**Kick-off: right-hand tailstock for the tool and cutter grinder**

Toolrooms that regrind reamers, taps and cutter arbors need a retracting tailstock to pair with the left-hand one already on the table. We expect to build 300 a year.

**It must fit**
- Centre line 139.7 mm above the table, within 0.02 mm, and 76 mm from the middle of the T-slot toward the wheel.
- T-slot: throat 14.3 mm wide and 15 mm deep, over a chamber 23 mm wide and 9 mm high. Some tables have a 14.0 mm throat.
- Work with 60 degree centre holes to ISO 866.
- The toolrooms' test bars, which go in place of the centre: 20.64 mm (13/16 in) diameter.

**Work and loads**
- Work of up to 35 kg between the two tailstocks, turning at up to 350 rpm, with 80 N of grinding force.
- Work grows by up to 0.3 mm as it warms. The push on it may rise by 5 N at most.
- For heavy work, the centre must also hold rigidly against 300 N of end thrust.
- For slender tools, the push must come down by at least 20 N without taking anything apart.
- Free shake at the point: 0.04 mm in total at most.

**Handling**
- One hand holds the work, so the other must free it alone: at least 10 mm of retraction from the forward position, with 50 N at most. The centre returns by itself.
- A careless push of 180 N on the control does no harm.
- The unit is moved along the table many times a day. It must find its partner's line again despite play in the slot.

**Limits**
- Nothing further than 20 mm from the centre line on the wheel's side.
- Length along the table 220 mm at most, mass 5 kg at most.
- Grinding grit and coolant are always present; the sliding surfaces must be protected.

Processes and suppliers are open.

## Design

**What the brief comes down to**

Half of 35 kg is 172 N on this centre. I design for 200 N down and 100 N from the wheel, together 224 N. A 60 degree point turns this into an end thrust of 224 × tan 30° = 129 N without friction. For a careless hand I take 200 N.

**1. A dead centre, because the wheel needs the room**

A live centre would spare the point from rubbing. But a 61804, a thin ball bearing for a 20 mm shaft, is 32 mm across. With 3 mm of sliding sleeve and 2.5 mm of barrel round it, that reaches 21.5 mm from the axis, past the 20 allowed. A greased dead centre in an 8 mm centre hole rubs at only 0.15 m/s at 350 rpm. It is bearing steel 100Cr6, hardened to 60 to 64 HRC and ground.

**2. A leaning arm, hollow at the back**

The centre stands 76 mm in front of the slot, so a cast-iron arm leans out to it from a foot 117 mm long. A solid arm is the simplest pattern. At mid-height, though, the space between the flanges is 61 × 31 mm; over 80 mm of height that is 151 cm³, or 1.1 kg, which would break the 5 kg limit. So the arm is a channel with walls of about 10 mm, thicker toward the foot. One plane, 15.5 mm from the axis, flattens the barrel and the arm's top edge on the wheel's side.

**3. The guide ends before the clamp begins**

The shank has 0.01 mm of play in a honed bore of 20.64 mm, 52 mm long. The point stands 33 mm ahead of the guide, so it shakes 0.01 × (1 + 2 × 33/52) = 0.023 mm. A guide of three diameters, 62 mm, would run 2 mm into the spigot that the spring housing squeezes. I accept 2.5 diameters and relieve the bore to 21 mm through the spigot and 8 mm beyond it.

An oiled felt ring lies 4.5 mm inside the nose. Drawn back 12 mm, the cone's base stops 0.65 mm ahead of it, so the felt always wipes full shank. A second ring lies in the relieved bore just behind the guide, against grit from the spring room.

**4. A spring to hold, a lever to release**

The spring must hold the 129 N of thrust from the forward stop on, in case the lock is forgotten. It has 2.2 mm wire, 22 mm outside diameter and eight working coils, which gives 3.84 N/mm. From 71 mm free it is fitted at 37 mm and drawn back to 25 mm: 131 N and 177 N. It is solid at about 22 mm.

A pull knob on the centre's tail would ask the whole 177 N of the hand. A bell-crank lever under the housing has a toe 20 mm and a handle 103 mm from the pivot. The hand needs 177 × 19.1/98 = 34.5 N, square to the handle, plus friction. The handle starts level, so that it still reaches far out at the end of the stroke.

Each end of the stroke has its own stop. Forward, the centre's flange meets the floor of the spring room. Back, the lever's heel meets a milled pad, with the spring still 3 mm from solid.

**5. A separate housing, clamped and pinned at its angle**

Spring room, thread and lever slot could be part of the body, but then they would have to be bored and threaded in a large, lopsided casting. A separate iron housing fits a lathe's chuck. Screwed onto the barrel, it would leave the lever wherever the thread tightened. Instead its keel is slit, and an M4 screw clamps it on a 27 mm spigot. A sideways push on the handle could still turn it, so a 3 mm spring pin goes through its top into the spigot.

The screwed end cap is the spring's seat. Backing it out eases the push by 6 N a turn.

**6. One screw to guide and to lock**

The lock screw's dog stands in a keyway and keeps the centre from turning. A fifth of a turn brings it onto the keyway's floor, so the ground shank is never marked. At 8 N m an M8 screw presses with 8/(0.2 × 0.008) = 5 kN; at a friction of 0.1 on two faces that holds about 1000 N. A nylon pellet keeps the slack screw where it is left.

**7. One wall of the slot sets the line**

Keys that fill a 14.3 mm slot won't enter a 14.0 mm one. Mine are 13.99 mm wide, which leaves 0.31 mm of play in the wider slot. For that slot a second pair comes in the box, with the rear flank stepped 0.155 mm prouder below the groove and marked, so that the centre keeps its line. A thumb screw pushes the T-bolt against the slot's front wall, and this draws both keys against the rear wall. With the stepped keys the bolt must shift 0.3 mm for that, and its 13.5 mm hole allows 0.75. The nut is tightened last; 20 N m gives about 8 kN.

**Making 300 a year**

Sand patterns pay at this volume; dies would not.

- **Body:** sand cast, parted across the barrel, with a core for the channel. The barrel is fullest at the parting and the foot's top slopes 1 degree, for draft. The sole is ground and the bore is set from it.
- **Housing:** sand cast solid, parted through the keel, then bored, threaded, slotted and slit. The pin's holes in housing and spigot are drilled in jigs and deburred.
- **Centre:** turned and milled soft, hardened, ground. A waist gives the wheel run-out.
- **Lever:** laser cut from 42CrMo4 plate at 30 HRC, pivot reamed, toe hardened.
- **Cap, thumb screw, lock screw, T-bolt:** turned from bar and blackened.
- **Keys:** milled, hardened, ground on both flanks; the pair for the 14.3 mm slot with its step, which the model leaves out.
- **Felts and spring:** cut from 3 mm sheet; coiled with closed, ground ends.
- **Bought:** oil cup, pivot shoulder screw 6 × 20, M4 cap screws, spring pin 3 × 6, nylon pellet, M12 nut, washer.

**Putting it together**

1. Press the oil cup into the body. Screw on the keys and tuck in the two oiled felts, one from each end.
2. Push the housing up to the barrel, line up the pin's holes and tighten its screw to 2 N m. Press in the pin, flush, and close its hollow with sealant, as it opens upward into the bore.
3. Slide the centre in from behind, point first. Its flange passes through the cap's thread.
4. Run the lock screw, with its pellet, into the keyway.
5. Put the lever up through its slot into the centre's notch and screw in the pivot.
6. Add the spring and the cap, pressing with 84 N until the thread catches.
7. Fit T-bolt, washer, nut and thumb screw.
8. Check height and line on a master table.

**Against the brief**

Three needs are missed: growth under all but light work, a careless push while the centre is locked, and shelter from grit in the spring room. What they take is still to be worked out and is not in the model that follows; all three hold up its release, the lock first.

- **Centre height within 0.02 mm, 76 mm offset:** set by machining from the sole and key groove; to be tested on each unit. In the 14.3 mm slot the plain keys would leave the centre 0.31/2 = 0.155 mm short, so that slot has its own pair, prouder to the rear by as much.
- **Both slots:** met by the bolt, with a neck of 13.7 and a head of 22 × 8 mm, and by the keys in the wider slot. In the narrow one the keys have only 0.01 mm to spare, and they can sit that much out of line in their groove; to be tested.
- **Finding the line again:** to be tested.
- **Centre holes:** met, 60 degrees.
- **Test bars:** to be tested. The bore has the bars' own nominal size, 20.64 mm, so the fit hangs on the tolerances of both.
- **35 kg and 80 N:** met with the cap screwed home. The thrust is 109 N without friction, and 129 N under my design load; the spring gives 131 N at the forward stop. One of 100 N and 4 N/mm would need the centre set 7.3 mm in, which leaves 4.7 mm to draw back, too little to clear an 8 mm centre hole. Without that, the work could fall whenever the lock screw was forgotten.
- **350 rpm:** wear of the point to be tested.
- **Growth of 0.3 mm:** missed under all but light work, and to be tested there. The spring adds only 1.2 N, but the shank also drags in its bore, under 35 kg by 0.1 × 172 × (1 + 2 × 33/52) = 39 N. The 3.8 N left are used up at 35 × 3.8/39 = 3.4 kg, even without grinding force or the drag of the felts. Must the 5 N hold above that too? It would take a rolling guide, and another lock with it, as this one would press the shank into the balls. A locked centre does not give, so long work should be warm before it is locked.
- **300 N rigid:** about 1000 N by estimate; to be tested, as it rests on friction.
- **Easing by 20 N:** met. Four turns of the cap give 23 N and leave 5 mm of thread engaged.
- **Shake of 0.04 mm:** met, 0.023 mm; 0.034 if the play grows to 0.015.
- **Retraction:** met, 12 mm from the forward stop. The return is met too: even with the cap four turns out, the spring pushes with 131 − 23 = 108 N at that stop, against some 25 N of friction.
- **50 N by hand:** about 48 N expected; to be tested, as this is close. Held 5 mm from its end, the handle reaches 98 × cos 35° = 80 mm at the end of the stroke. A push straight down then takes 177 × 19.1/80 = 42 N, and a seventh more for friction makes 48. A handle of 85 mm that starts 18 degrees down would reach only 48 mm there and ask 177 × 19.1/48 = 70 N, before friction.
- **180 N push:** missed with the centre locked. Through the handle, held at 98 mm, the centre then feels 180 × 98/19.1 = 924 N. With 300 N of end thrust that is 1224 N, as the spring only balances the load's own 129. The lock would slip at about 1000 and heavy work could drop. A lock that holds well above 1224 N has to be worked out, and the barrel must bear its grip. With the centre free, the push is to be tested. At 200 N the handle, 6 mm thick, sees 200 × 94/67 = 281 MPa, under half its yield; at 5 mm it would be 409. The housing's clamp carries the push too, with 180 × 115 mm = 21 N m at the spigot. A sideways push at the end of the stroke turns the housing with 180 × 84 mm = 15 N m. That puts 1.1 kN on the pin, which shears at about 3 kN.
- **20 mm toward the wheel:** met, 16.75 mm at the housing.
- **Length and mass:** met, 219 mm from the point to the handle's end, and 4.3 kg.
- **Grit:** missed in the spring room; at the bore to be tested. Felt and daily oil protect the bore at both ends, but the cap's hole and the lever's slot leave the spring room itself open, where the toe slides in its notch. The cap needs a closed end, and the slot a cover that lets the lever swing.

Weak spots: the barrel's wall is only 2.5 mm thick between each felt groove and the flat. The housing hangs on a 3 mm pin and one M4 screw that must not be overtightened. A lever let go at full stroke throws 1.85 J onto the front stop, which needs an endurance test. The cap leaves its thread with the spring still 22 mm short of its free length, under 22 × 3.84 = 84 N, so it must be held as it comes off. Nothing yet keeps a user from easing it that far; it needs a catch that holds it on its last threads.

design.py (build123d, millimetres) builds the pieces and their assembly, and ends with product, the parts list, where each made piece names the folder of its shop programs. Its other words: bodies: what moves as one, the first standing still; joins: how the copies of a body hold; joints: a tree, each at 0 in the pose drawn; after: joints that move first; holds_by: the pair that keeps a setting, or hand, or load; stops: copies that meet at the end of a range; loops: pins that close a linkage; springs: their two ends; order: each copy with the way it comes from, and how far; show: about six seconds of the product at work; stands: false if it is held, hung or bolted down; mounted: what a wall, door or bench holds; comes_out: pulls right out; along: threaded on before the wire is fixed; part_of: the larger machine; carries: the load of its use; yearly: how many are made in a year; spec: the ratings, loads, sizes and flows of such a product; turn: leaves its place by turning.

FILE: design.py
"""Retracting tailstock for a tool and cutter grinder."""
from math import asin, cos, degrees, radians, tan

from build123d import *


CENTRE_HEIGHT = 139.7
OFFSET = 76  # from the table's slot to the centre, toward the wheel
BORE = 20.64
STROKE = 12
BREAK = 0.5  # chamfer of turned edges

# Foot; its long edges are bowed, which is their draft
FOOT_L, FOOT_T, FOOT_CORNER, FOOT_EDGE = 117, 15.5, 10, 2.5
FOOT_DRAFT = 1  # of its top, from the middle to both ends
FOOT_FRONT, FRONT_BOW = -55, 6
FOOT_BACK, BACK_BOW = 57, 10
RIB_W, RIB_H, RIB_FILLET, RIB_EDGE = 26, 32.5, 6, 3
BOLT_HOLE, SEAT_D, SEAT_Z = 13.5, 28, 32
GROOVE_L, GROOVE_W, GROOVE_DEPTH = 106, 14, 3  # for the keys of a T-slot 14, DIN 650
NECK_ROOM = 22  # in the key groove, for the T-bolt's neck
THUMB_Z = 14
THUMB_THREAD, THUMB_PITCH, THUMB_TAPPED = 10, 1.5, 26

# Arm: a channel whose flanges sweep down into the foot
ARM = [  # z, half width, y of the web's face, y of the flanges' crest, wall, length of the crest's round
    (8, 57, -53.5, 43, 17, 18),
    (16, 55, -56.5, 32, 13.5, 15),
    (25, 53, -60, 19, 11, 11),
    (37, 50, -64, 1.5, 10, 8),
    (52, 46, -69, -15, 10, 7),
    (72, 40.5, -75.5, -30, 10, 6),
    (94, 35, -82, -43.5, 10, 6),
    (115, 31, -88, -54.5, 10, 6),
    (136, 28, -92, -62, 10, 6),
]
ARM_CORNER, ARM_FILLET, FOOT_BLEND, BARREL_BLEND = 8, 8, 6, 3

# Barrel
BARREL_D, BARREL_END_D, BARREL_REAR, BARREL_NOSE = 37.5, 33.5, -32, 35.5
NOSE_FACE_D, NOSE_CHAMFER = 27, 3.5
FLAT = 15.5  # from the axis to the face that clears the wheel
SPIGOT_D, SPIGOT_L, SPIGOT_PLAY = 27, 12, 0.03
CLEAR_D, CLEAR_L = 21, 20  # the bore is relieved in the nose, and past the spigot's root, so that the clamp can't pinch the centre
WIPER_D, WIPER_T, WIPER_HOLE, WIPER_X, WIPER_REAR = 26, 3, 20, 28, -28  # both felts lie on the full shank over the whole stroke
BOSS_D, BOSS_FILLET, BOSS_FACE = 14, 7, 23
OIL_SEAT, OIL_SEAT_D = 18, 10
OIL_SHANK, OIL_DEPTH, OIL_WAY = 6.35, 5.5, 3  # for a 1/4 in drive oil cup

# Centre; the point suits 60 degree centre holes to ISO 866
TIP_X, POINT_ANGLE, POINT_LAND = 61, 60, 0.6
SHANK_D = BORE - 0.01  # ground to suit the honed bore
POINT_L = (SHANK_D - POINT_LAND) / 2 / tan(radians(POINT_ANGLE / 2))
CENTRE_L, TAIL_D, TAIL_FILLET = 139.7, 14, 0.8
FLANGE_D, FLANGE_T, FLANGE_EDGE = 25, 5, 0.2  # the spring's seat and the front stop
WAIST_D, WAIST_L, WAIST_FILLET = 19.8, 11, 0.5  # run-out for the grinding wheel
KEYWAY_W, KEYWAY_FLOOR, KEYWAY_FILLET, KEYWAY_SPARE = 5.8, 7, 0.5, 2
NOTCH_W, NOTCH_FLOOR, NOTCH_FILLET = 7.2, 3.5, 1

# Spring housing, measured back from the barrel's rear face
HOUSING_D, HOUSING_L, HOUSING_TURN = 33.5, 64, 5
NECK_D, NECK_L = 30, 2.5
SOCKET_L, STOP_BACK, HOUSING_BORE = SPIGOT_L + 3, 22, 25.5
KEEL_W, KEEL_DEPTH, KEEL_L, LUG_R, LUG_ARC = 29, 23.5, 55, 7.5, 100
KEEL_DRAFT, KEEL_FILLET, KEEL_EDGE = 2, 2, 1
PIVOT_BACK, PIVOT_DOWN = 23, 28
SLOT_W, SLOT_FRONT, SLOT_REAR, SLOT_R = 12, 11.5, 38, 3.2
CHEEK_Y, CHEEK_DOWN = 13, 12.5  # the keel's faced side, under the screw heads

# The keel is slit, and a screw across the slit clamps the housing on the spigot
SLIT_W, CLAMP_BACK, CLAMP_DOWN, CLAMP_SCREW_L, CLAMP_TAPPED = 1, 7, 17.75, 20, 22.5
PIN_D, PIN_L, PIN_HOLE = 3.06, 6, 3  # spring pin into the spigot, opposite the slit, which keeps the housing from turning

# Cap screws of clamp and keys, ISO 4762
SCREW_D, SCREW_PITCH, SCREW_HEAD_D, SCREW_SOCKET, SCREW_HOLE = 4, 0.7, 7, 3, 4.5

# End cap, the spring's seat: screwed home it gives the full force, and it is backed out for slender work
CAP_D, CAP_T, CAP_ROUND, CAP_HOLE = 33, 6, 3, 15
SPANNER_D, SPANNER_CIRCLE, SPANNER_DEPTH, CAP_TURN = 2.5, 21.5, 3.5, 61
CAP_THREAD, CAP_PITCH, CAP_THREAD_L, CAP_TAPPED = 27, 1.5, 12, 14
RELIEF_D, RELIEF_L, RECESS_D, RECESS_DEPTH = 24.8, 3, 22.5, 12

# Lever
LEVER_W, LEVER_T, LEVER_L, LEVER_DROOP, LEVER_END_R = 11.1, 6, 103, 0, 2
HUB_D, HUB_FILLET, PIVOT_HOLE, HEEL_L = 12, 3.5, 6, 16
TOE_ARM, TOE_D, TOE_NECK = 20, 7, 4.8
TOE_LEAN = degrees(asin(STROKE / 2 / TOE_ARM))
SWING = 2 * TOE_LEAN
PAD_DOWN = PIVOT_DOWN - HUB_D / 2  # the keel's pad, on which the heel ends the stroke

# Pivot: shoulder screw 6 x 20 to ISO 7379, tightened on the far cheek with threadlocker
PIVOT_D, PIVOT_L, PIVOT_HEAD_D, PIVOT_HEAD, PIVOT_SOCKET = PIVOT_HOLE - 0.03, 20, 10, 4.5, 3  # shoulder f9
PIVOT_THREAD, PIVOT_PITCH, PIVOT_THREAD_L, PIVOT_NECK_D, PIVOT_NECK_L = 5, 0.8, 9.5, 3.86, 2.4

# Lock screw; its dog point also keeps the centre from turning
LOCK_AF, LOCK_HEAD = 13, 5
LOCK_L, LOCK_THREAD, LOCK_PITCH = 19, 8, 1.25
DOG_D, DOG_L, LOCK_GAP = 5.5, 4, 0.25
LOCK_RUN_OUT = 1.5 * LOCK_PITCH

# Nylon pellet in the lock screw: the barrel's thread bites into it, so the screw stays where it is left
PELLET_D, PELLET_L, PELLET_ROUND = 3.17, 3, 1.1
PELLET_HOLE, PELLET_POINT, PELLET_DOWN = 3, 0.9, 9

# Thumb screw, which presses the T-bolt against one wall of the slot and so the keys against the other
KNOB_D, KNOB_T, KNOB_CHAMFER, KNOB_FILLET, COLLAR_D, COLLAR_L = 26, 9, 1, 4, 14, 16
THUMB_L, THUMB_NOSE_D, THUMB_NOSE_L, THUMB_RELIEF = 53.5, 8, 30, 3

# Keys
KEY_L, KEY_W, KEY_H, KEY_X = 20, GROOVE_W - 0.01, 9, 35
KEY_LEAD_L, KEY_LEAD_W = 2.5, 1.5  # the corners lead into the slot
KEY_SCREW_L, KEY_TAPPED, KEY_SINK_D, KEY_SINK = 10, 8.2, 8, 5

# T-bolt with its washer and nut; the head suits a T-slot 14 to DIN 650, and also enters a 9/16 in slot
# Its thread is shorter than a stock bolt's, so that the thumb screw bears on plain shank
BOLT_D, BOLT_PITCH, BOLT_L, BOLT_THREAD_L = 12, 1.75, 63, 27
T_HEAD, T_HEAD_H, T_NECK, T_NECK_H = 22, 8, 13.7, 6
WASHER_D, WASHER_HOLE, WASHER_T = 27, 13.5, 2.4
NUT_AF, NUT_H = 18, 10.8

# Oil cup
CUP_D, CUP_H, CUP_FLANGE_D, CUP_FLANGE_H = 7, 7, 8.5, 2
CUP_SHANK_D, CUP_SHANK_L, CUP_WALL = OIL_SHANK + 0.06, 4, 0.3
LID_D, LID_T, HINGE_X, HINGE_D, HINGE_W = 8.5, 1.2, 5.3, 2.4, 2.5

# Places in the product
SOLE = T_HEAD_H + T_NECK_H - GROOVE_DEPTH
AXIS_Z = SOLE + CENTRE_HEIGHT
PIVOT_X = BARREL_REAR - PIVOT_BACK
CAP_X = BARREL_REAR - HOUSING_L
STOP_X = BARREL_REAR - STOP_BACK
SHOULDER_X = STOP_X - FLANGE_T
NOTCH_X = PIVOT_X + (STROKE + NOTCH_W - TOE_D) / 2
BOLT_Y = (BOLT_D - BOLT_HOLE) / 2
NUT_Z = T_HEAD_H + BOLT_L - NUT_H

# Spring: 131 N with the centre forward, 177 N drawn back
SPRING_D, SPRING_WIRE, SPRING_COILS, SPRING_FREE = 22, 2.2, 8, 71
SPRING_X = CAP_X + CAP_THREAD_L - RECESS_DEPTH
SPRING_L = SHOULDER_X - SPRING_X

UP = (Align.CENTER, Align.CENTER, Align.MIN)
DOWN = (Align.CENTER, Align.CENTER, Align.MAX)
BARREL = Plane(origin=(0, -OFFSET, CENTRE_HEIGHT))
CHEEK = Plane((0, CHEEK_Y, 0), x_dir=(1, 0, 0), z_dir=(0, 1, 0))
PELLET = Location((LOCK_THREAD / 2, 0, -PELLET_DOWN), (0, 90, 0))


def foot_outline():
    half, front, back = FOOT_L / 2, FOOT_FRONT + FRONT_BOW, FOOT_BACK - BACK_BOW
    with BuildSketch() as outline:
        with BuildLine():
            ThreePointArc((-half, front), (0, FOOT_FRONT), (half, front))
            Line((half, front), (half, back))
            ThreePointArc((half, back), (0, FOOT_BACK), (-half, back))
            Line((-half, back), (-half, front))
        make_face()
        fillet(outline.vertices(), FOOT_CORNER)
    return outline.sketch


def arm_section(z, half, front, crest, wall, tip):
    """The arm's channel at one height: a bowed web and two flanges with round crests."""
    bow = FRONT_BOW * half / (FOOT_L / 2)
    inner, floor = half - wall, front + bow + wall
    with BuildSketch(Plane.XY.offset(z)) as section:
        with BuildLine():
            Line((half, front + bow), (half, crest - tip))
            Bezier((half, crest - tip), (half, crest + tip / 3), (inner, crest + tip / 3), (inner, crest - tip))
            mirror(about=Plane.YZ)
            FilletPolyline((inner, crest - tip), (inner, floor), (-inner, floor), (-inner, crest - tip), radius=ARM_FILLET)
            ThreePointArc((-half, front + bow), (0, front), (half, front + bow))
        make_face()
        fillet(section.vertices().group_by(Axis.Y)[0], ARM_CORNER)
    return section.sketch


def barrel_casting():
    """The barrel, fullest at the parting line, with the boss of the lock screw."""
    with BuildPart() as barrel:
        with BuildSketch():
            with BuildLine():
                rear, nose = (BARREL_REAR, -BARREL_END_D / 2), (BARREL_NOSE - NOSE_CHAMFER, -BARREL_END_D / 2)
                ThreePointArc(rear, (0, -BARREL_D / 2), nose)
                Polyline(nose, (BARREL_NOSE, -NOSE_FACE_D / 2), (BARREL_NOSE, 0), (BARREL_REAR, 0), rear)
            make_face()
        revolve(axis=Axis.X)
        Cylinder(BOSS_D / 2, 2 * BOSS_FACE, rotation=(-90, 0, 0), align=UP)
        fillet(barrel.edges(Select.NEW), BOSS_FILLET)
        split(bisect_by=Plane.ZX.offset(BOSS_FACE), keep=Keep.BOTTOM)
    return barrel.part.moved(BARREL.location)


def body_casting():
    """Foot, arm and barrel, without their machined features."""
    with BuildPart() as casting:
        # Foot, with the rib that carries T-bolt and thumb screw
        low = FOOT_T - FOOT_L * tan(radians(FOOT_DRAFT))
        with BuildSketch(Plane.XZ) as foot:
            Polygon((-FOOT_L, 0), (FOOT_L, 0), (FOOT_L, low), (0, FOOT_T), (-FOOT_L, low), align=None)
            Rectangle(RIB_W, RIB_H, align=(Align.CENTER, Align.MIN))
            fillet(foot.vertices().group_by(Axis.Y)[-2], RIB_FILLET)
            fillet(foot.vertices().group_by(Axis.Y)[-1], RIB_EDGE)
        extrude(amount=FOOT_L, both=True)
        extrude(foot_outline(), amount=2 * RIB_H, mode=Mode.INTERSECT)
        sides = casting.faces().filter_by(lambda face: face.bounding_box().min.Z < 1)
        fillet(sides.edges().filter_by(lambda edge: edge.bounding_box().min.Z > 1), FOOT_EDGE)
        # Arm and barrel, each blended into what it stands on
        loft([arm_section(*row) for row in ARM])
        fillet(casting.edges(Select.NEW), FOOT_BLEND)
        add(barrel_casting())
        fillet(casting.edges(Select.NEW), BARREL_BLEND)
    return casting.part


def make_body():
    """Origin on the sole, at the T-bolt."""
    with BuildPart() as body:
        add(body_casting())
        # Flat on the wheel's side, spigot and bore
        split(bisect_by=Plane.XZ.offset(OFFSET + FLAT), keep=Keep.BOTTOM)
        with Locations(Plane(BARREL.origin, x_dir=(0, -1, 0), z_dir=(1, 0, 0)).offset(BARREL_REAR)):
            Cylinder((SPIGOT_D - SPIGOT_PLAY) / 2, SPIGOT_L, align=DOWN)
            chamfer(body.edges(Select.LAST).sort_by(Axis.X)[0], BREAK)
        with BuildSketch(BARREL):
            rear, mouth, clear = BARREL_REAR - SPIGOT_L, CLEAR_D / 2 + BREAK, CLEAR_D / 2
            Polygon((rear, 0), (BARREL_NOSE, 0), (BARREL_NOSE, mouth), (BARREL_NOSE - BREAK, clear), (WIPER_X, clear), (WIPER_X, BORE / 2),
                    (rear + CLEAR_L, BORE / 2), (rear + CLEAR_L, clear), (rear + BREAK, clear), (rear, mouth), align=None)
            with Locations((WIPER_X, 0), (WIPER_REAR, 0)):
                Rectangle(WIPER_T, WIPER_D / 2, align=Align.MIN)
        revolve(axis=Axis(BARREL.origin, (1, 0, 0)), mode=Mode.SUBTRACT)
        # Hole in the spigot for the housing's pin
        with Locations(BARREL.location * Pos(BARREL_REAR - CLAMP_BACK, 0, 0) * Rot(HOUSING_TURN, 0, 0) * Pos(0, 0, HOUSING_D)):
            Hole(PIN_HOLE / 2, HOUSING_D)
        # Lock screw and oil cup
        with Locations(Plane(BARREL.origin, z_dir=(0, 1, 0)).offset(BOSS_FACE)):
            CounterSinkHole(LOCK_THREAD / 2, LOCK_THREAD / 2 + BREAK, BOSS_FACE, 90)
        with Locations(BARREL.offset(OIL_SEAT)):
            Cylinder(OIL_SEAT_D / 2, CUP_H, align=UP, mode=Mode.SUBTRACT)
            CounterSinkHole(OIL_SHANK / 2, OIL_SHANK / 2 + BREAK, OIL_DEPTH, 90)
            Hole(OIL_WAY / 2, OIL_SEAT)
        # T-bolt hole with its spot face, and the thumb screw's hole into it
        with Locations((0, 0, SEAT_Z)):
            Cylinder(SEAT_D / 2, RIB_H - SEAT_Z, align=UP, mode=Mode.SUBTRACT)
            Hole(BOLT_HOLE / 2, SEAT_Z)
        with Locations(Plane((0, FOOT_BACK, THUMB_Z), z_dir=(0, 1, 0))):
            CounterSinkHole(THUMB_THREAD / 2, THUMB_THREAD / 2 + BREAK, THUMB_TAPPED, 90)
            Hole((THUMB_THREAD - THUMB_PITCH) / 2, FOOT_BACK)
        # Key groove and key screws
        with BuildSketch():
            SlotOverall(GROOVE_L, GROOVE_W)
            Circle(NECK_ROOM / 2)
        extrude(amount=GROOVE_DEPTH, mode=Mode.SUBTRACT)
        with Locations((-KEY_X, 0, GROOVE_DEPTH), (KEY_X, 0, GROOVE_DEPTH)):
            Cylinder(SCREW_D / 2, KEY_TAPPED, align=UP, mode=Mode.SUBTRACT)
    return body.part


def make_wiper():
    with BuildPart() as wiper:
        Cylinder(WIPER_D / 2, WIPER_T, align=UP)
        Hole(WIPER_HOLE / 2)
    return wiper.part


def make_centre():
    """Along x, with the origin at the lock screw."""
    end, waist = TIP_X - CENTRE_L, STOP_X + WAIST_L
    with BuildPart() as centre:
        with BuildSketch() as half:
            Polygon((end, 0), (end, -TAIL_D / 2), (SHOULDER_X, -TAIL_D / 2), (SHOULDER_X, -FLANGE_D / 2), (STOP_X, -FLANGE_D / 2),
                    (STOP_X, -WAIST_D / 2), (waist, -WAIST_D / 2), (waist + SHANK_D - WAIST_D, -SHANK_D / 2),
                    (TIP_X - POINT_L, -SHANK_D / 2), (TIP_X, -POINT_LAND / 2), (TIP_X, 0), align=None)
            chamfer(half.vertices().group_by(Axis.Y)[0], FLANGE_EDGE)
            fillet(half.vertices().sort_by_distance((SHOULDER_X, -TAIL_D / 2))[0], TAIL_FILLET)
            fillet(half.vertices().sort_by_distance((STOP_X, -WAIST_D / 2))[0], WAIST_FILLET)
            chamfer(half.vertices().sort_by_distance((end, -TAIL_D / 2))[0], 2 * BREAK)
        revolve(axis=Axis.X)
        # Keyway, whose ends stay clear of the lock screw
        with BuildSketch(Plane.XZ.offset(-KEYWAY_FLOOR)):
            with Locations((STROKE / 2, 0)):
                SlotCenterToCenter(STROKE + 2 * KEYWAY_SPARE, KEYWAY_W)
        extrude(amount=-SHANK_D, mode=Mode.SUBTRACT)
        fillet(centre.faces().filter_by(Plane.XZ).edges(), KEYWAY_FILLET)
        # Notch for the lever's toe
        with BuildSketch(Plane.XZ):
            with Locations((NOTCH_X, -NOTCH_FLOOR)):
                RectangleRounded(NOTCH_W, SHANK_D, NOTCH_FILLET, align=(Align.CENTER, Align.MAX))
        extrude(amount=SHANK_D, both=True, mode=Mode.SUBTRACT)
    return centre.part


def housing_casting():
    """A sleeve with a drafted keel under it, which carries the lever."""
    with BuildPart() as casting:
        with BuildSketch(Plane.XZ) as keel:
            with BuildLine():
                lug = CenterArc((-PIVOT_BACK, -PIVOT_DOWN), LUG_R, 270 - LUG_ARC / 2, LUG_ARC)
                Polyline(lug @ 1, (-SLOT_FRONT, -KEEL_DEPTH), (-NECK_L, -KEEL_DEPTH), (-NECK_L, 0), (-KEEL_L, 0), lug @ 0)
            make_face()
            fillet(keel.vertices().sort_by_distance((-SLOT_FRONT, -KEEL_DEPTH))[0], KEEL_FILLET)
        extrude(amount=KEEL_W / 2, both=True, taper=KEEL_DRAFT)
        fillet(casting.faces().filter_by(Plane.XZ).edges().filter_by(lambda edge: edge.center().Z < -1), KEEL_EDGE)
        with Locations(Plane.YZ):
            Cylinder(HOUSING_D / 2, HOUSING_L, align=DOWN)
        fillet(casting.edges(Select.NEW), KEEL_FILLET)
    return casting.part


def make_housing():
    """Along x, with the origin on the face that meets the barrel."""
    with BuildPart() as housing:
        add(housing_casting())
        # Neck and socket; spring room, whose floor stops the centre, and the cap's thread
        split(bisect_by=Plane.YZ.offset(-NECK_L), keep=Keep.BOTTOM)
        with Locations(Plane.YZ):
            Cylinder(NECK_D / 2, NECK_L, align=DOWN)
            CounterBoreHole(CLEAR_D / 2, SPIGOT_D / 2, SOCKET_L, HOUSING_L)
        chamfer(housing.faces().sort_by(Axis.X)[0].outer_wire().edges(), BREAK)
        with Locations(-Plane.YZ.offset(-HOUSING_L)):
            Hole(HOUSING_BORE / 2, HOUSING_L - STOP_BACK)
            CounterSinkHole(CAP_THREAD / 2, (CAP_THREAD + BREAK) / 2, CAP_TAPPED, 90)
        # Lever slot, slit, and the pad for the lever's heel
        with BuildSketch():
            with Locations((-SLOT_FRONT, 0)):
                RectangleRounded(SLOT_REAR - SLOT_FRONT, SLOT_W, SLOT_R, align=(Align.MAX, Align.CENTER))
            Rectangle(PIVOT_BACK, SLIT_W, align=(Align.MAX, Align.CENTER))
        extrude(amount=-2 * PIVOT_DOWN, mode=Mode.SUBTRACT)
        with Locations((-PIVOT_BACK / 2, 0, -PAD_DOWN)):
            Box(PIVOT_BACK, SLOT_W, PIVOT_DOWN, align=DOWN, mode=Mode.SUBTRACT)
        # Faced cheek, with the holes of pivot and clamp screw
        with Locations(CHEEK * Pos(0, CHEEK_DOWN)):
            Box(HOUSING_L, PIVOT_DOWN, KEEL_W, align=(Align.MAX, Align.MIN, Align.MIN), mode=Mode.SUBTRACT)
        with Locations(CHEEK * Pos(-PIVOT_BACK, PIVOT_DOWN)):
            Hole(PIVOT_THREAD / 2, KEEL_W)
            CounterSinkHole(PIVOT_HOLE / 2, PIVOT_HOLE / 2 + BREAK, CHEEK_Y, 90)
        with Locations(CHEEK * Pos(-CLAMP_BACK, CLAMP_DOWN)):
            CounterBoreHole(SCREW_D / 2, SCREW_HOLE / 2, CHEEK_Y, CLAMP_TAPPED)
        # Hole for the pin
        with Locations((-CLAMP_BACK, 0, HOUSING_D)):
            Hole(PIN_HOLE / 2, HOUSING_D)
    return housing.part


def make_housing_pin():
    """Origin on the outer end."""
    with BuildPart() as pin:
        Cylinder(PIN_D / 2, PIN_L, align=DOWN)
        chamfer(pin.edges().filter_by(GeomType.CIRCLE), BREAK)
    return pin.part


def make_cap():
    """Origin on the shoulder; the thread points to +z."""
    with BuildPart() as cap:
        Cylinder(CAP_D / 2, CAP_T, align=DOWN)
        fillet(cap.edges().sort_by(Axis.Z)[0], CAP_ROUND)
        Cylinder(RELIEF_D / 2, RELIEF_L, align=UP)
        with Locations((0, 0, CAP_THREAD_L)):
            Cylinder(CAP_THREAD / 2, CAP_THREAD_L - RELIEF_L, align=DOWN)
            chamfer(cap.edges().sort_by(Axis.Z)[-1], 2 * BREAK)
            CounterBoreHole(CAP_HOLE / 2, RECESS_D / 2, RECESS_DEPTH)
        with Locations((0, 0, -CAP_T)), PolarLocations(SPANNER_CIRCLE / 2, 2):
            Cylinder(SPANNER_D / 2, SPANNER_DEPTH, align=UP, mode=Mode.SUBTRACT)
    return cap.part


def make_spring():
    with BuildPart() as spring:
        Cylinder(SPRING_D / 2, SPRING_L, align=UP)
        Hole(SPRING_D / 2 - SPRING_WIRE)
    return spring.part


def lever_outline():
    """A bell crank about the origin: the handle to -x, the toe to +y, the heel to +x."""
    with BuildSketch() as outline:
        Rectangle(LEVER_L, LEVER_T, rotation=LEVER_DROOP, align=(Align.MAX, Align.CENTER))
        Circle(HUB_D / 2)
        Rectangle(HEEL_L, HUB_D / 2, rotation=-SWING, align=Align.MIN)
        fillet(outline.vertices().filter_by(lambda v: Vector(v).length > HUB_D), LEVER_END_R)
        Rectangle(TOE_NECK, TOE_ARM, rotation=-TOE_LEAN, align=(Align.CENTER, Align.MIN))
        fillet(outline.vertices().filter_by(lambda v: abs(Vector(v).length - HUB_D / 2) < 0.1), HUB_FILLET)
        with PolarLocations(TOE_ARM, 1, 90 - TOE_LEAN):
            Circle(TOE_D / 2)
        fillet(outline.vertices().filter_by(lambda v: HUB_D < v.Y < Vector(v).length < TOE_ARM), HUB_FILLET)
    return outline.sketch


def make_lever():
    with BuildPart() as lever:
        extrude(lever_outline(), amount=LEVER_W)
        Hole(PIVOT_HOLE / 2)
        # Round corners on the handle's end
        with BuildSketch(Plane.XZ.rotated((0, 0, LEVER_DROOP))), Locations((-LEVER_L, 0)):
            Rectangle(LEVER_END_R, LEVER_W, align=Align.MIN)
            RectangleRounded(LEVER_L, LEVER_W, LEVER_END_R, align=Align.MIN, mode=Mode.SUBTRACT)
        extrude(amount=LEVER_T, both=True, mode=Mode.SUBTRACT)
    return lever.part


def hexagon(across_flats, height):
    """A hexagon on z = 0 with the corners of its top turned off at 30 degrees."""
    with BuildPart() as head:
        with BuildSketch():
            RegularPolygon(across_flats / 2, 6, major_radius=False)
        extrude(amount=height)
        face = across_flats / 2 - BREAK
        Cone(face + height / tan(radians(30)), face, height, align=UP, mode=Mode.INTERSECT)
    return head.part


def make_lock_screw():
    """Origin under the head."""
    with BuildPart() as screw:
        Cylinder(LOCK_THREAD / 2, LOCK_L - DOG_L, align=DOWN)
        chamfer(screw.edges().sort_by(Axis.Z)[0], (LOCK_THREAD - DOG_D) / 2)
        Cylinder(DOG_D / 2, LOCK_L, align=DOWN)
        chamfer(screw.edges().sort_by(Axis.Z)[0], BREAK)
        add(hexagon(LOCK_AF, LOCK_HEAD))
        fillet(screw.edges().filter_by(GeomType.CIRCLE).sort_by_distance((0, 0, 0))[0], BREAK)
        with Locations(PELLET):
            Cylinder(PELLET_HOLE / 2, PELLET_L, align=DOWN, mode=Mode.SUBTRACT)
            with Locations((0, 0, -PELLET_L)):
                Cone(0, PELLET_HOLE / 2, PELLET_POINT, align=DOWN, mode=Mode.SUBTRACT)
    return screw.part


def make_pellet():
    """Origin on the end that rubs."""
    with BuildPart() as pellet:
        Cylinder(PELLET_D / 2, PELLET_L, align=DOWN)
        fillet(pellet.edges().sort_by(Axis.Z)[-1], PELLET_ROUND)
    return pellet.part


def make_thumb_screw():
    """Origin under the collar; the knob's rim is knurled."""
    with BuildPart() as screw:
        with Locations((0, 0, COLLAR_L)):
            Cylinder(KNOB_D / 2, KNOB_T, align=UP)
        chamfer(screw.edges().filter_by(GeomType.CIRCLE), KNOB_CHAMFER)
        Cylinder(COLLAR_D / 2, COLLAR_L, align=UP)
        fillet(screw.edges().filter_by(GeomType.CIRCLE).sort_by_distance((0, 0, COLLAR_L))[0], KNOB_FILLET)
        with Locations((0, 0, THUMB_NOSE_L - THUMB_L)):
            Cylinder(THUMB_THREAD / 2, THUMB_L - THUMB_NOSE_L - THUMB_RELIEF, align=UP)
            Cone(THUMB_NOSE_D / 2, THUMB_THREAD / 2, (THUMB_THREAD - THUMB_NOSE_D) / 2, align=DOWN)
        Cylinder(THUMB_NOSE_D / 2, THUMB_L, align=DOWN)
        fillet(screw.edges().filter_by(GeomType.CIRCLE).sort_by_distance((0, 0, -THUMB_RELIEF / 2))[:2], BREAK)
        chamfer(screw.edges().sort_by(Axis.Z)[0], BREAK)
    return screw.part


def key_outline(stock=0):
    """The key's corners, clockwise, with stock on its flanks."""
    x, y = KEY_L / 2, KEY_W / 2
    flank = x - KEY_LEAD_L * (1 + stock / KEY_LEAD_W)
    half = [(flank, y + stock), (x, y - KEY_LEAD_W), (x, KEY_LEAD_W - y), (flank, -y - stock)]
    return half + [(-u, -v) for u, v in half]


def make_key():
    """Origin on the face that lies in the groove."""
    with BuildPart() as key:
        with BuildSketch():
            Polygon(*key_outline(), align=None)
        extrude(amount=KEY_H, dir=(0, 0, 1))
        chamfer(key.edges().group_by(Axis.Z)[-1], BREAK)
        with Locations((0, 0, KEY_H)):
            CounterBoreHole(SCREW_HOLE / 2, KEY_SINK_D / 2, KEY_SINK)
    return key.part


def make_t_bolt():
    with BuildPart() as bolt:
        Cylinder(BOLT_D / 2, T_HEAD_H + BOLT_L, align=UP)
        chamfer(bolt.edges().sort_by(Axis.Z)[-1], 2 * BREAK)
        Box(T_HEAD, T_HEAD, T_HEAD_H, align=UP)
        Box(T_NECK, T_NECK, T_HEAD_H + T_NECK_H, align=UP)
        fillet(bolt.edges().filter_by(GeomType.CIRCLE).sort_by(Axis.Z)[0], BREAK)
    return bolt.part


def make_washer():
    with BuildPart() as washer:
        Cylinder(WASHER_D / 2, WASHER_T, align=UP)
        Hole(WASHER_HOLE / 2)
    return washer.part


def make_nut():
    with BuildPart() as nut:
        add(hexagon(NUT_AF, NUT_H))
        mirror(about=Plane.XY.offset(NUT_H / 2), mode=Mode.INTERSECT)
        Hole(BOLT_D / 2)
    return nut.part


def socket_head(d, height, socket):
    with BuildPart() as head:
        Cylinder(d / 2, height, align=UP)
        chamfer(head.edges().sort_by(Axis.Z)[-1], BREAK)
        with BuildSketch(Plane.XY.offset(height)):
            RegularPolygon(socket / 2, 6, major_radius=False)
        extrude(amount=-height / 2, mode=Mode.SUBTRACT)
    return head.part


def make_cap_screw(length):
    """Origin under the head."""
    with BuildPart() as screw:
        add(socket_head(SCREW_HEAD_D, SCREW_D, SCREW_SOCKET))
        Cylinder(SCREW_D / 2, length, align=DOWN)
    return screw.part


def make_pivot_pin():
    """Origin on the shoulder's end; the thread points down."""
    with BuildPart() as screw:
        Cylinder(PIVOT_D / 2, PIVOT_L, align=UP)
        with Locations((0, 0, PIVOT_L)):
            add(socket_head(PIVOT_HEAD_D, PIVOT_HEAD, PIVOT_SOCKET))
        Cylinder(PIVOT_NECK_D / 2, PIVOT_NECK_L, align=DOWN)
        with Locations((0, 0, -PIVOT_NECK_L)):
            Cylinder(PIVOT_THREAD / 2, PIVOT_THREAD_L - PIVOT_NECK_L, align=DOWN)
        chamfer(screw.edges().sort_by(Axis.Z)[0], BREAK)
    return screw.part


def lid_knuckle(play):
    """The lid's eye on the oil cup's hinge, with some play all round."""
    with BuildPart() as knuckle:
        with BuildSketch(Plane.XZ), Locations((HINGE_X, CUP_H)):
            Circle(HINGE_D / 2 + play)
            Circle(HINGE_D / 4 - play, mode=Mode.SUBTRACT)
        extrude(amount=HINGE_W / 2 + play, both=True)
    return knuckle.part


def make_oil_cup():
    """A thin drawn shell; origin under the flange."""
    with BuildPart() as cup:
        Cylinder(CUP_SHANK_D / 2, CUP_SHANK_L, align=DOWN)
        Cylinder(CUP_FLANGE_D / 2, CUP_FLANGE_H, align=UP)
        Cylinder(CUP_D / 2, CUP_H, align=UP)
        with BuildSketch(Plane.XZ), Locations((HINGE_X, CUP_H)):
            Rectangle(HINGE_X, HINGE_D, align=Align.MAX)
            Circle(HINGE_D / 2)
        extrude(amount=HINGE_W, both=True)
        add(lid_knuckle(0.05), mode=Mode.SUBTRACT)
        Hole(CUP_SHANK_D / 2 - CUP_WALL)
    return cup.part


def make_oil_lid():
    with BuildPart() as lid:
        with BuildSketch(Plane.XY.offset(CUP_H)):
            Circle(LID_D / 2)
        extrude(amount=LID_T)
        fillet(lid.edges().sort_by(Axis.Z)[-1], LID_T / 2)
        with Locations((0, 0, CUP_H)):
            Box(HINGE_X - HINGE_D / 3, HINGE_W, LID_T, align=(Align.MIN, Align.CENTER, Align.MIN))
        add(lid_knuckle(0))
    return lid.part


ON_AXIS = Pos(0, -OFFSET, AXIS_Z)
ON_LOCK = ON_AXIS * Location((0, KEYWAY_FLOOR + LOCK_GAP + LOCK_L, 0), (-90, 0, 0))
ON_HOUSING = ON_AXIS * Pos(BARREL_REAR, 0, 0) * Rot(HOUSING_TURN, 0, 0)
ON_PIVOT = ON_HOUSING * Pos(-PIVOT_BACK, 0, -PIVOT_DOWN) * Rot(90, 0, 0)

if __name__ == "__main__":
    key, key_screw, wiper = make_key(), make_cap_screw(KEY_SCREW_L), make_wiper()
    key_places = [Location((x, 0, SOLE + GROOVE_DEPTH), (180, 0, 0)) for x in (-KEY_X, KEY_X)]
    assembly = Compound(children=[
        Location((0, 0, SOLE)) * make_body(),  # Body-1
        *[ON_AXIS * Location((x, 0, 0), (0, 90, 0)) * wiper for x in (WIPER_X, WIPER_REAR)],  # Felt wiper
        ON_AXIS * make_centre(),  # Centre-1
        ON_HOUSING * make_housing(),  # Spring housing-1
        ON_HOUSING * CHEEK.location * Pos(-CLAMP_BACK, CLAMP_DOWN) * make_cap_screw(CLAMP_SCREW_L),  # Housing screw-1
        ON_HOUSING * Pos(-CLAMP_BACK, 0, HOUSING_D / 2) * make_housing_pin(),  # Housing pin-1
        ON_PIVOT * Pos(0, 0, -LEVER_W / 2) * make_lever(),  # Lever-1
        ON_PIVOT * Location((0, 0, SLOT_W / 2), (180, 0, 0)) * make_pivot_pin(),  # Pivot pin-1
        ON_AXIS * Location((SPRING_X, 0, 0), (0, 90, 0)) * make_spring(),  # Spring-1
        ON_AXIS * Location((CAP_X, 0, 0), (0, 90, CAP_TURN)) * make_cap(),  # End cap-1
        ON_LOCK * make_lock_screw(),  # Lock screw-1
        ON_LOCK * PELLET * make_pellet(),  # Locking pellet-1
        ON_AXIS * Pos(0, 0, OIL_SEAT) * make_oil_cup(),  # Oil cup-1
        ON_AXIS * Pos(0, 0, OIL_SEAT) * make_oil_lid(),  # Oil cup lid-1
        Location((0, BOLT_Y + BOLT_D / 2 + THUMB_L, SOLE + THUMB_Z), (-90, 0, 0)) * make_thumb_screw(),  # Thumb screw-1
        Location((0, BOLT_Y, 0)) * make_t_bolt(),  # T-bolt-1
        Location((0, 0, SOLE + SEAT_Z)) * make_washer(),  # Washer-1
        Location((0, BOLT_Y, NUT_Z), (0, 0, 30)) * make_nut(),  # Nut-1
        *[place * key for place in key_places],  # Key
        *[place * Pos(0, 0, KEY_H - KEY_SINK) * key_screw for place in key_places],  # Key screw
    ])

PIVOT = Plane(ON_PIVOT)
TOE = PIVOT.from_local_coords((STROKE / 2, TOE_ARM * cos(radians(TOE_LEAN)), 0))
BOLT_DROP = NUT_Z - SOLE - SEAT_Z - WASHER_T  # until the nut lies on the washer
IN_SLOT = 12  # the T-bolt's drop on the table
ALIGN_FREE, BOLT_ROCK = -360, 2.9  # the thumb screw backed off, and the T-bolt's swing in its hole
LOCK_TURN = 360 * LOCK_GAP / LOCK_PITCH
OIL_CUP = "drive oil cup 1/4 in with sprung hinged lid"

product = {
    "name": "Tool and cutter grinder tailstock",
    "yearly": 300,
    "part_of": "tool and cutter grinder",
    "stands": False,
    "mounted": ["Body-1"],
    "pieces": {
        "Body": {"folder": "body", "material": "cast iron", "finish": "#a3aa98 paint", "threads": [
            {"male": False, "d": LOCK_THREAD, "pitch": LOCK_PITCH, "from": [0, BOSS_FACE - OFFSET, CENTRE_HEIGHT], "to": [0, BORE / 2 - OFFSET, CENTRE_HEIGHT]},
            {"male": False, "d": THUMB_THREAD, "pitch": THUMB_PITCH, "from": [0, FOOT_BACK, THUMB_Z], "to": [0, FOOT_BACK - THUMB_TAPPED, THUMB_Z]}]},
        "Centre": {"folder": "centre", "material": "bearing steel 100Cr6", "finish": "steel"},
        "Spring housing": {"folder": "housing", "material": "cast iron", "finish": "#a3aa98 paint", "threads": [
            {"male": False, "d": CAP_THREAD, "pitch": CAP_PITCH, "from": [-HOUSING_L, 0, 0], "to": [CAP_TAPPED - HOUSING_L, 0, 0]},
            {"male": False, "d": SCREW_D, "pitch": SCREW_PITCH, "from": [-CLAMP_BACK, -SLIT_W / 2, -CLAMP_DOWN], "to": [-CLAMP_BACK, CHEEK_Y - CLAMP_TAPPED, -CLAMP_DOWN]},
            {"male": False, "d": PIVOT_THREAD, "pitch": PIVOT_PITCH, "from": [-PIVOT_BACK, -SLOT_W / 2, -PIVOT_DOWN], "to": [-PIVOT_BACK, -KEEL_W / 2, -PIVOT_DOWN]}]},
        "Felt wiper": {"folder": "wiper", "material": "felt", "finish": "grey felt"},
        "End cap": {"folder": "cap", "material": "free-cutting steel 11SMnPb30", "finish": "blackened steel", "threads": [
            {"male": True, "d": CAP_THREAD, "pitch": CAP_PITCH, "from": [0, 0, RELIEF_L], "to": [0, 0, CAP_THREAD_L]}]},
        "Spring": {"folder": "spring", "material": "spring steel", "finish": "blackened steel"},  # phosphated music wire
        "Lever": {"folder": "lever", "material": "alloy steel 42CrMo4", "finish": "blackened steel"},
        "Lock screw": {"folder": "lock_screw", "material": "steel C45", "finish": "blackened steel", "threads": [
            {"male": True, "d": LOCK_THREAD, "pitch": LOCK_PITCH, "from": [0, 0, -LOCK_RUN_OUT], "to": [0, 0, DOG_L - LOCK_L]}]},
        "Thumb screw": {"folder": "thumb_screw", "material": "free-cutting steel 11SMnPb30", "finish": "blackened steel", "threads": [
            {"male": True, "d": THUMB_THREAD, "pitch": THUMB_PITCH, "from": [0, 0, -THUMB_RELIEF], "to": [0, 0, THUMB_NOSE_L - THUMB_L]}]},
        "Key": {"folder": "key", "material": "steel C45", "finish": "steel"},
        "T-bolt": {"folder": "t_bolt", "material": "steel C45", "finish": "blackened steel", "threads": [
            {"male": True, "d": BOLT_D, "pitch": BOLT_PITCH, "from": [0, 0, T_HEAD_H + BOLT_L - BOLT_THREAD_L], "to": [0, 0, T_HEAD_H + BOLT_L]}]},
        "Washer": {"bought": "hardened washer 1/2 in SAE, 13.5 x 27 x 2.4", "material": "steel", "finish": "blackened steel"},
        "Nut": {"bought": "ISO4032 M12", "finish": "blackened steel"},
        "Key screw": {"bought": "ISO4762 M4x10", "finish": "blackened steel"},
        "Housing screw": {"bought": "ISO4762 M4x20", "finish": "blackened steel"},
        "Housing pin": {"bought": "spring pin 3 x 6, ISO 8752", "material": "spring steel", "finish": "blackened steel"},
        "Locking pellet": {"bought": "nylon thread-locking pellet 1/8 in x 3", "material": "PA6", "finish": "white plastic"},
        "Pivot pin": {"bought": "shoulder screw 6 x 20, M5, ISO 7379, 12.9", "material": "alloy steel 12.9", "finish": "blackened steel", "grams": 8.2, "threads": [
            {"male": True, "d": PIVOT_THREAD, "pitch": PIVOT_PITCH, "from": [0, 0, -PIVOT_NECK_L], "to": [0, 0, -PIVOT_THREAD_L]}]},
        "Oil cup": {"bought": OIL_CUP, "material": "steel", "finish": "blackened steel"},
        "Oil cup lid": {"bought": OIL_CUP, "material": "steel", "finish": "blackened steel"},
    },
    "bodies": {
        "frame": ["Body-1"], "centre": ["Centre-1"], "lever": ["Lever-1"], "cap": ["End cap-1"], "lock screw": ["Lock screw-1", "Locking pellet-1"],
        "thumb screw": ["Thumb screw-1"], "bolt": ["T-bolt-1"], "nut": ["Nut-1"], "oil lid": ["Oil cup lid-1"],
    },
    "joins": [["Spring housing-1", "Body-1", "clamp"], ["Oil cup-1", "Body-1", "press"], ["Locking pellet-1", "Lock screw-1", "press"],
              ["Housing pin-1", "Spring housing-1", "press"], ["Housing pin-1", "Body-1", "press"]],
    "joints": [
        {"name": "lever", "type": "hinge", "on": "frame", "moves": "lever", "at": PIVOT.origin, "axis": PIVOT.z_dir, "range": [0, SWING]},
        {"name": "centre", "type": "slide", "on": "frame", "moves": "centre", "at": ON_AXIS.position, "axis": [-1, 0, 0], "range": [0, STROKE]},
        {"name": "tension", "type": "screw", "on": "frame", "moves": "cap", "at": [CAP_X, -OFFSET, AXIS_Z], "axis": [1, 0, 0],
         "pitch": CAP_PITCH, "range": [-360 * CAP_THREAD_L / CAP_PITCH, 0], "comes_out": True, "holds_by": ["Spring-1", "End cap-1"]},
        {"name": "lock", "type": "screw", "on": "frame", "moves": "lock screw", "at": [0, BOSS_FACE - OFFSET, AXIS_Z], "axis": [0, -1, 0],
         "pitch": LOCK_PITCH, "range": [-360 * (LOCK_L - DOG_L) / LOCK_PITCH, LOCK_TURN], "comes_out": True, "holds_by": ["Locking pellet-1", "Body-1"]},
        # With the thumb screw backed off, the T-bolt is loose every way in its hole, and drops out once the nut is off
        # Hanging in the table's slot, it rocks on the upper edge of its hole
        {"name": "bolt", "type": "turn-slide", "on": "frame", "moves": "bolt", "at": [0, -BOLT_HOLE / 2, SOLE + SEAT_Z + IN_SLOT], "axis": [0, 0, -1], "about": [1, 0, 0],
         "range": {"slide": [0, BOLT_DROP], "turn": [0, BOLT_ROCK]}, "after": {"align": ALIGN_FREE, "bolt.slide": IN_SLOT}, "holds_by": ["Thumb screw-1", "T-bolt-1"]},
        {"name": "nut", "type": "screw", "on": "bolt", "moves": "nut", "at": [0, BOLT_Y, NUT_Z], "axis": [0, 0, -1],
         "pitch": BOLT_PITCH, "range": [-360 * NUT_H / BOLT_PITCH, 360 * BOLT_DROP / BOLT_PITCH], "comes_out": True},
        {"name": "align", "type": "screw", "on": "frame", "moves": "thumb screw", "at": [0, FOOT_BACK, SOLE + THUMB_Z], "axis": [0, -1, 0],
         "pitch": THUMB_PITCH, "range": [-360 * (THUMB_L - THUMB_NOSE_L) / THUMB_PITCH, 0], "comes_out": True},
        {"name": "oil lid", "type": "hinge", "on": "frame", "moves": "oil lid", "at": [HINGE_X, -OFFSET, AXIS_Z + OIL_SEAT + CUP_H], "axis": [0, 1, 0],
         "range": [0, 90], "holds_by": ["Oil cup-1", "Oil cup lid-1"]},
    ],
    "loops": [{"between": ["centre", "lever"], "type": "slot", "at": TOE, "axis": PIVOT.z_dir, "along": PIVOT.y_dir}],
    "stops": [
        {"joint": "centre", "at": 0, "between": ["Centre-1", "Spring housing-1"]},
        {"joint": "lever", "at": SWING, "between": ["Lever-1", "Spring housing-1"]},
        {"joint": "tension", "at": 0, "between": ["End cap-1", "Spring housing-1"]},
        {"joint": "lock", "at": LOCK_TURN, "between": ["Lock screw-1", "Centre-1"]},
        {"joint": "bolt.slide", "at": 0, "between": ["T-bolt-1", "Body-1"]},
        {"joint": "bolt.slide", "at": BOLT_DROP, "between": ["Nut-1", "Washer-1"]},
        {"joint": "align", "at": 0, "between": ["Thumb screw-1", "T-bolt-1"]},
        {"joint": "oil lid", "at": 0, "between": ["Oil cup lid-1", "Oil cup-1"]},
    ],
    "springs": [{"copy": "Spring-1", "from": ["cap", [SPRING_X, -OFFSET, AXIS_Z]], "to": ["centre", [SHOULDER_X, -OFFSET, AXIS_Z]]}],
    "order": [
        {"put": ["Body-1"]},
        {"put": ["Oil cup-1", "Oil cup lid-1"], "from": [0, 0, 1], "travel": 15},
        {"put": ["Key-1", "Key-2"], "from": [0, 0, -1], "travel": 15},
        {"put": ["Key screw-1", "Key screw-2"], "from": [0, 0, -1], "travel": 25},
        {"put": ["Felt wiper-1"], "from": [1, 0, 0], "travel": 15},
        {"put": ["Felt wiper-2"], "from": [-1, 0, 0], "travel": 25},
        {"put": ["Spring housing-1"], "from": [-1, 0, 0], "travel": 20},
        {"put": ["Housing screw-1"], "from": -PIVOT.z_dir, "travel": 30},
        {"put": ["Housing pin-1"], "from": PIVOT.y_dir, "travel": 15},
        {"put": ["Centre-1"], "from": [-1, 0, 0], "travel": 165},
        {"group": "lock", "steps": [{"put": ["Lock screw-1"]}, {"put": ["Locking pellet-1"], "from": [1, 0, 0], "travel": 10}]},
        {"put": ["@lock"], "from": [0, 1, 0], "travel": 25},
        {"put": ["Lever-1"], "path": [-20 * PIVOT.y_dir, [-40, 0, 0]]},
        {"put": ["Pivot pin-1"], "from": -PIVOT.z_dir, "travel": 35},
        {"put": ["Spring-1"], "from": [-1, 0, 0], "travel": 45},
        {"put": ["End cap-1"], "from": [-1, 0, 0], "travel": 20},
        {"put": ["T-bolt-1"], "from": [0, 0, -1], "travel": 70},
        {"put": ["Washer-1"], "from": [0, 0, 1], "travel": 35},
        {"put": ["Nut-1"], "from": [0, 0, 1], "travel": 15},
        {"put": ["Thumb screw-1"], "from": [0, 1, 0], "travel": 60},
    ],
    "show": [
        {"move": {"align": ALIGN_FREE}, "seconds": 0.5},
        {"move": {"bolt.slide": IN_SLOT}, "seconds": 0.5},
        {"move": {"align": 0}, "seconds": 0.5},
        {"move": {"nut": 360 * (BOLT_DROP - IN_SLOT) / BOLT_PITCH}, "seconds": 0.9},
        {"move": {"lever": SWING}, "seconds": 1.6},
        {"move": {"lever": 0}, "seconds": 1.4},
        {"move": {"lock": LOCK_TURN}, "seconds": 0.8},
    ],
    # This load and the grinding force wedge the point back with 129 N at most, which the spring gives from the forward stop on
    "carries": [{"on": ["Centre-1"], "newtons": 200}],
    "spec": {
        "size": [219, 177, 177],
        "grams": 4300,
        "mates": [["T-bolt-1", "T-nut 14"]],
        "work": [{"drive": "lever", "by": "hand", "out": "centre", "travel": STROKE}],
        # The grinding force, and a hand's full force against the stop; 48 N work the lever
        "loads": [{"on": "Centre-1", "newtons": 100, "way": [0, 1, 0], "at": [TIP_X, -OFFSET, AXIS_Z]}, {"joint": "lever", "newtons": 200}],
    },
}
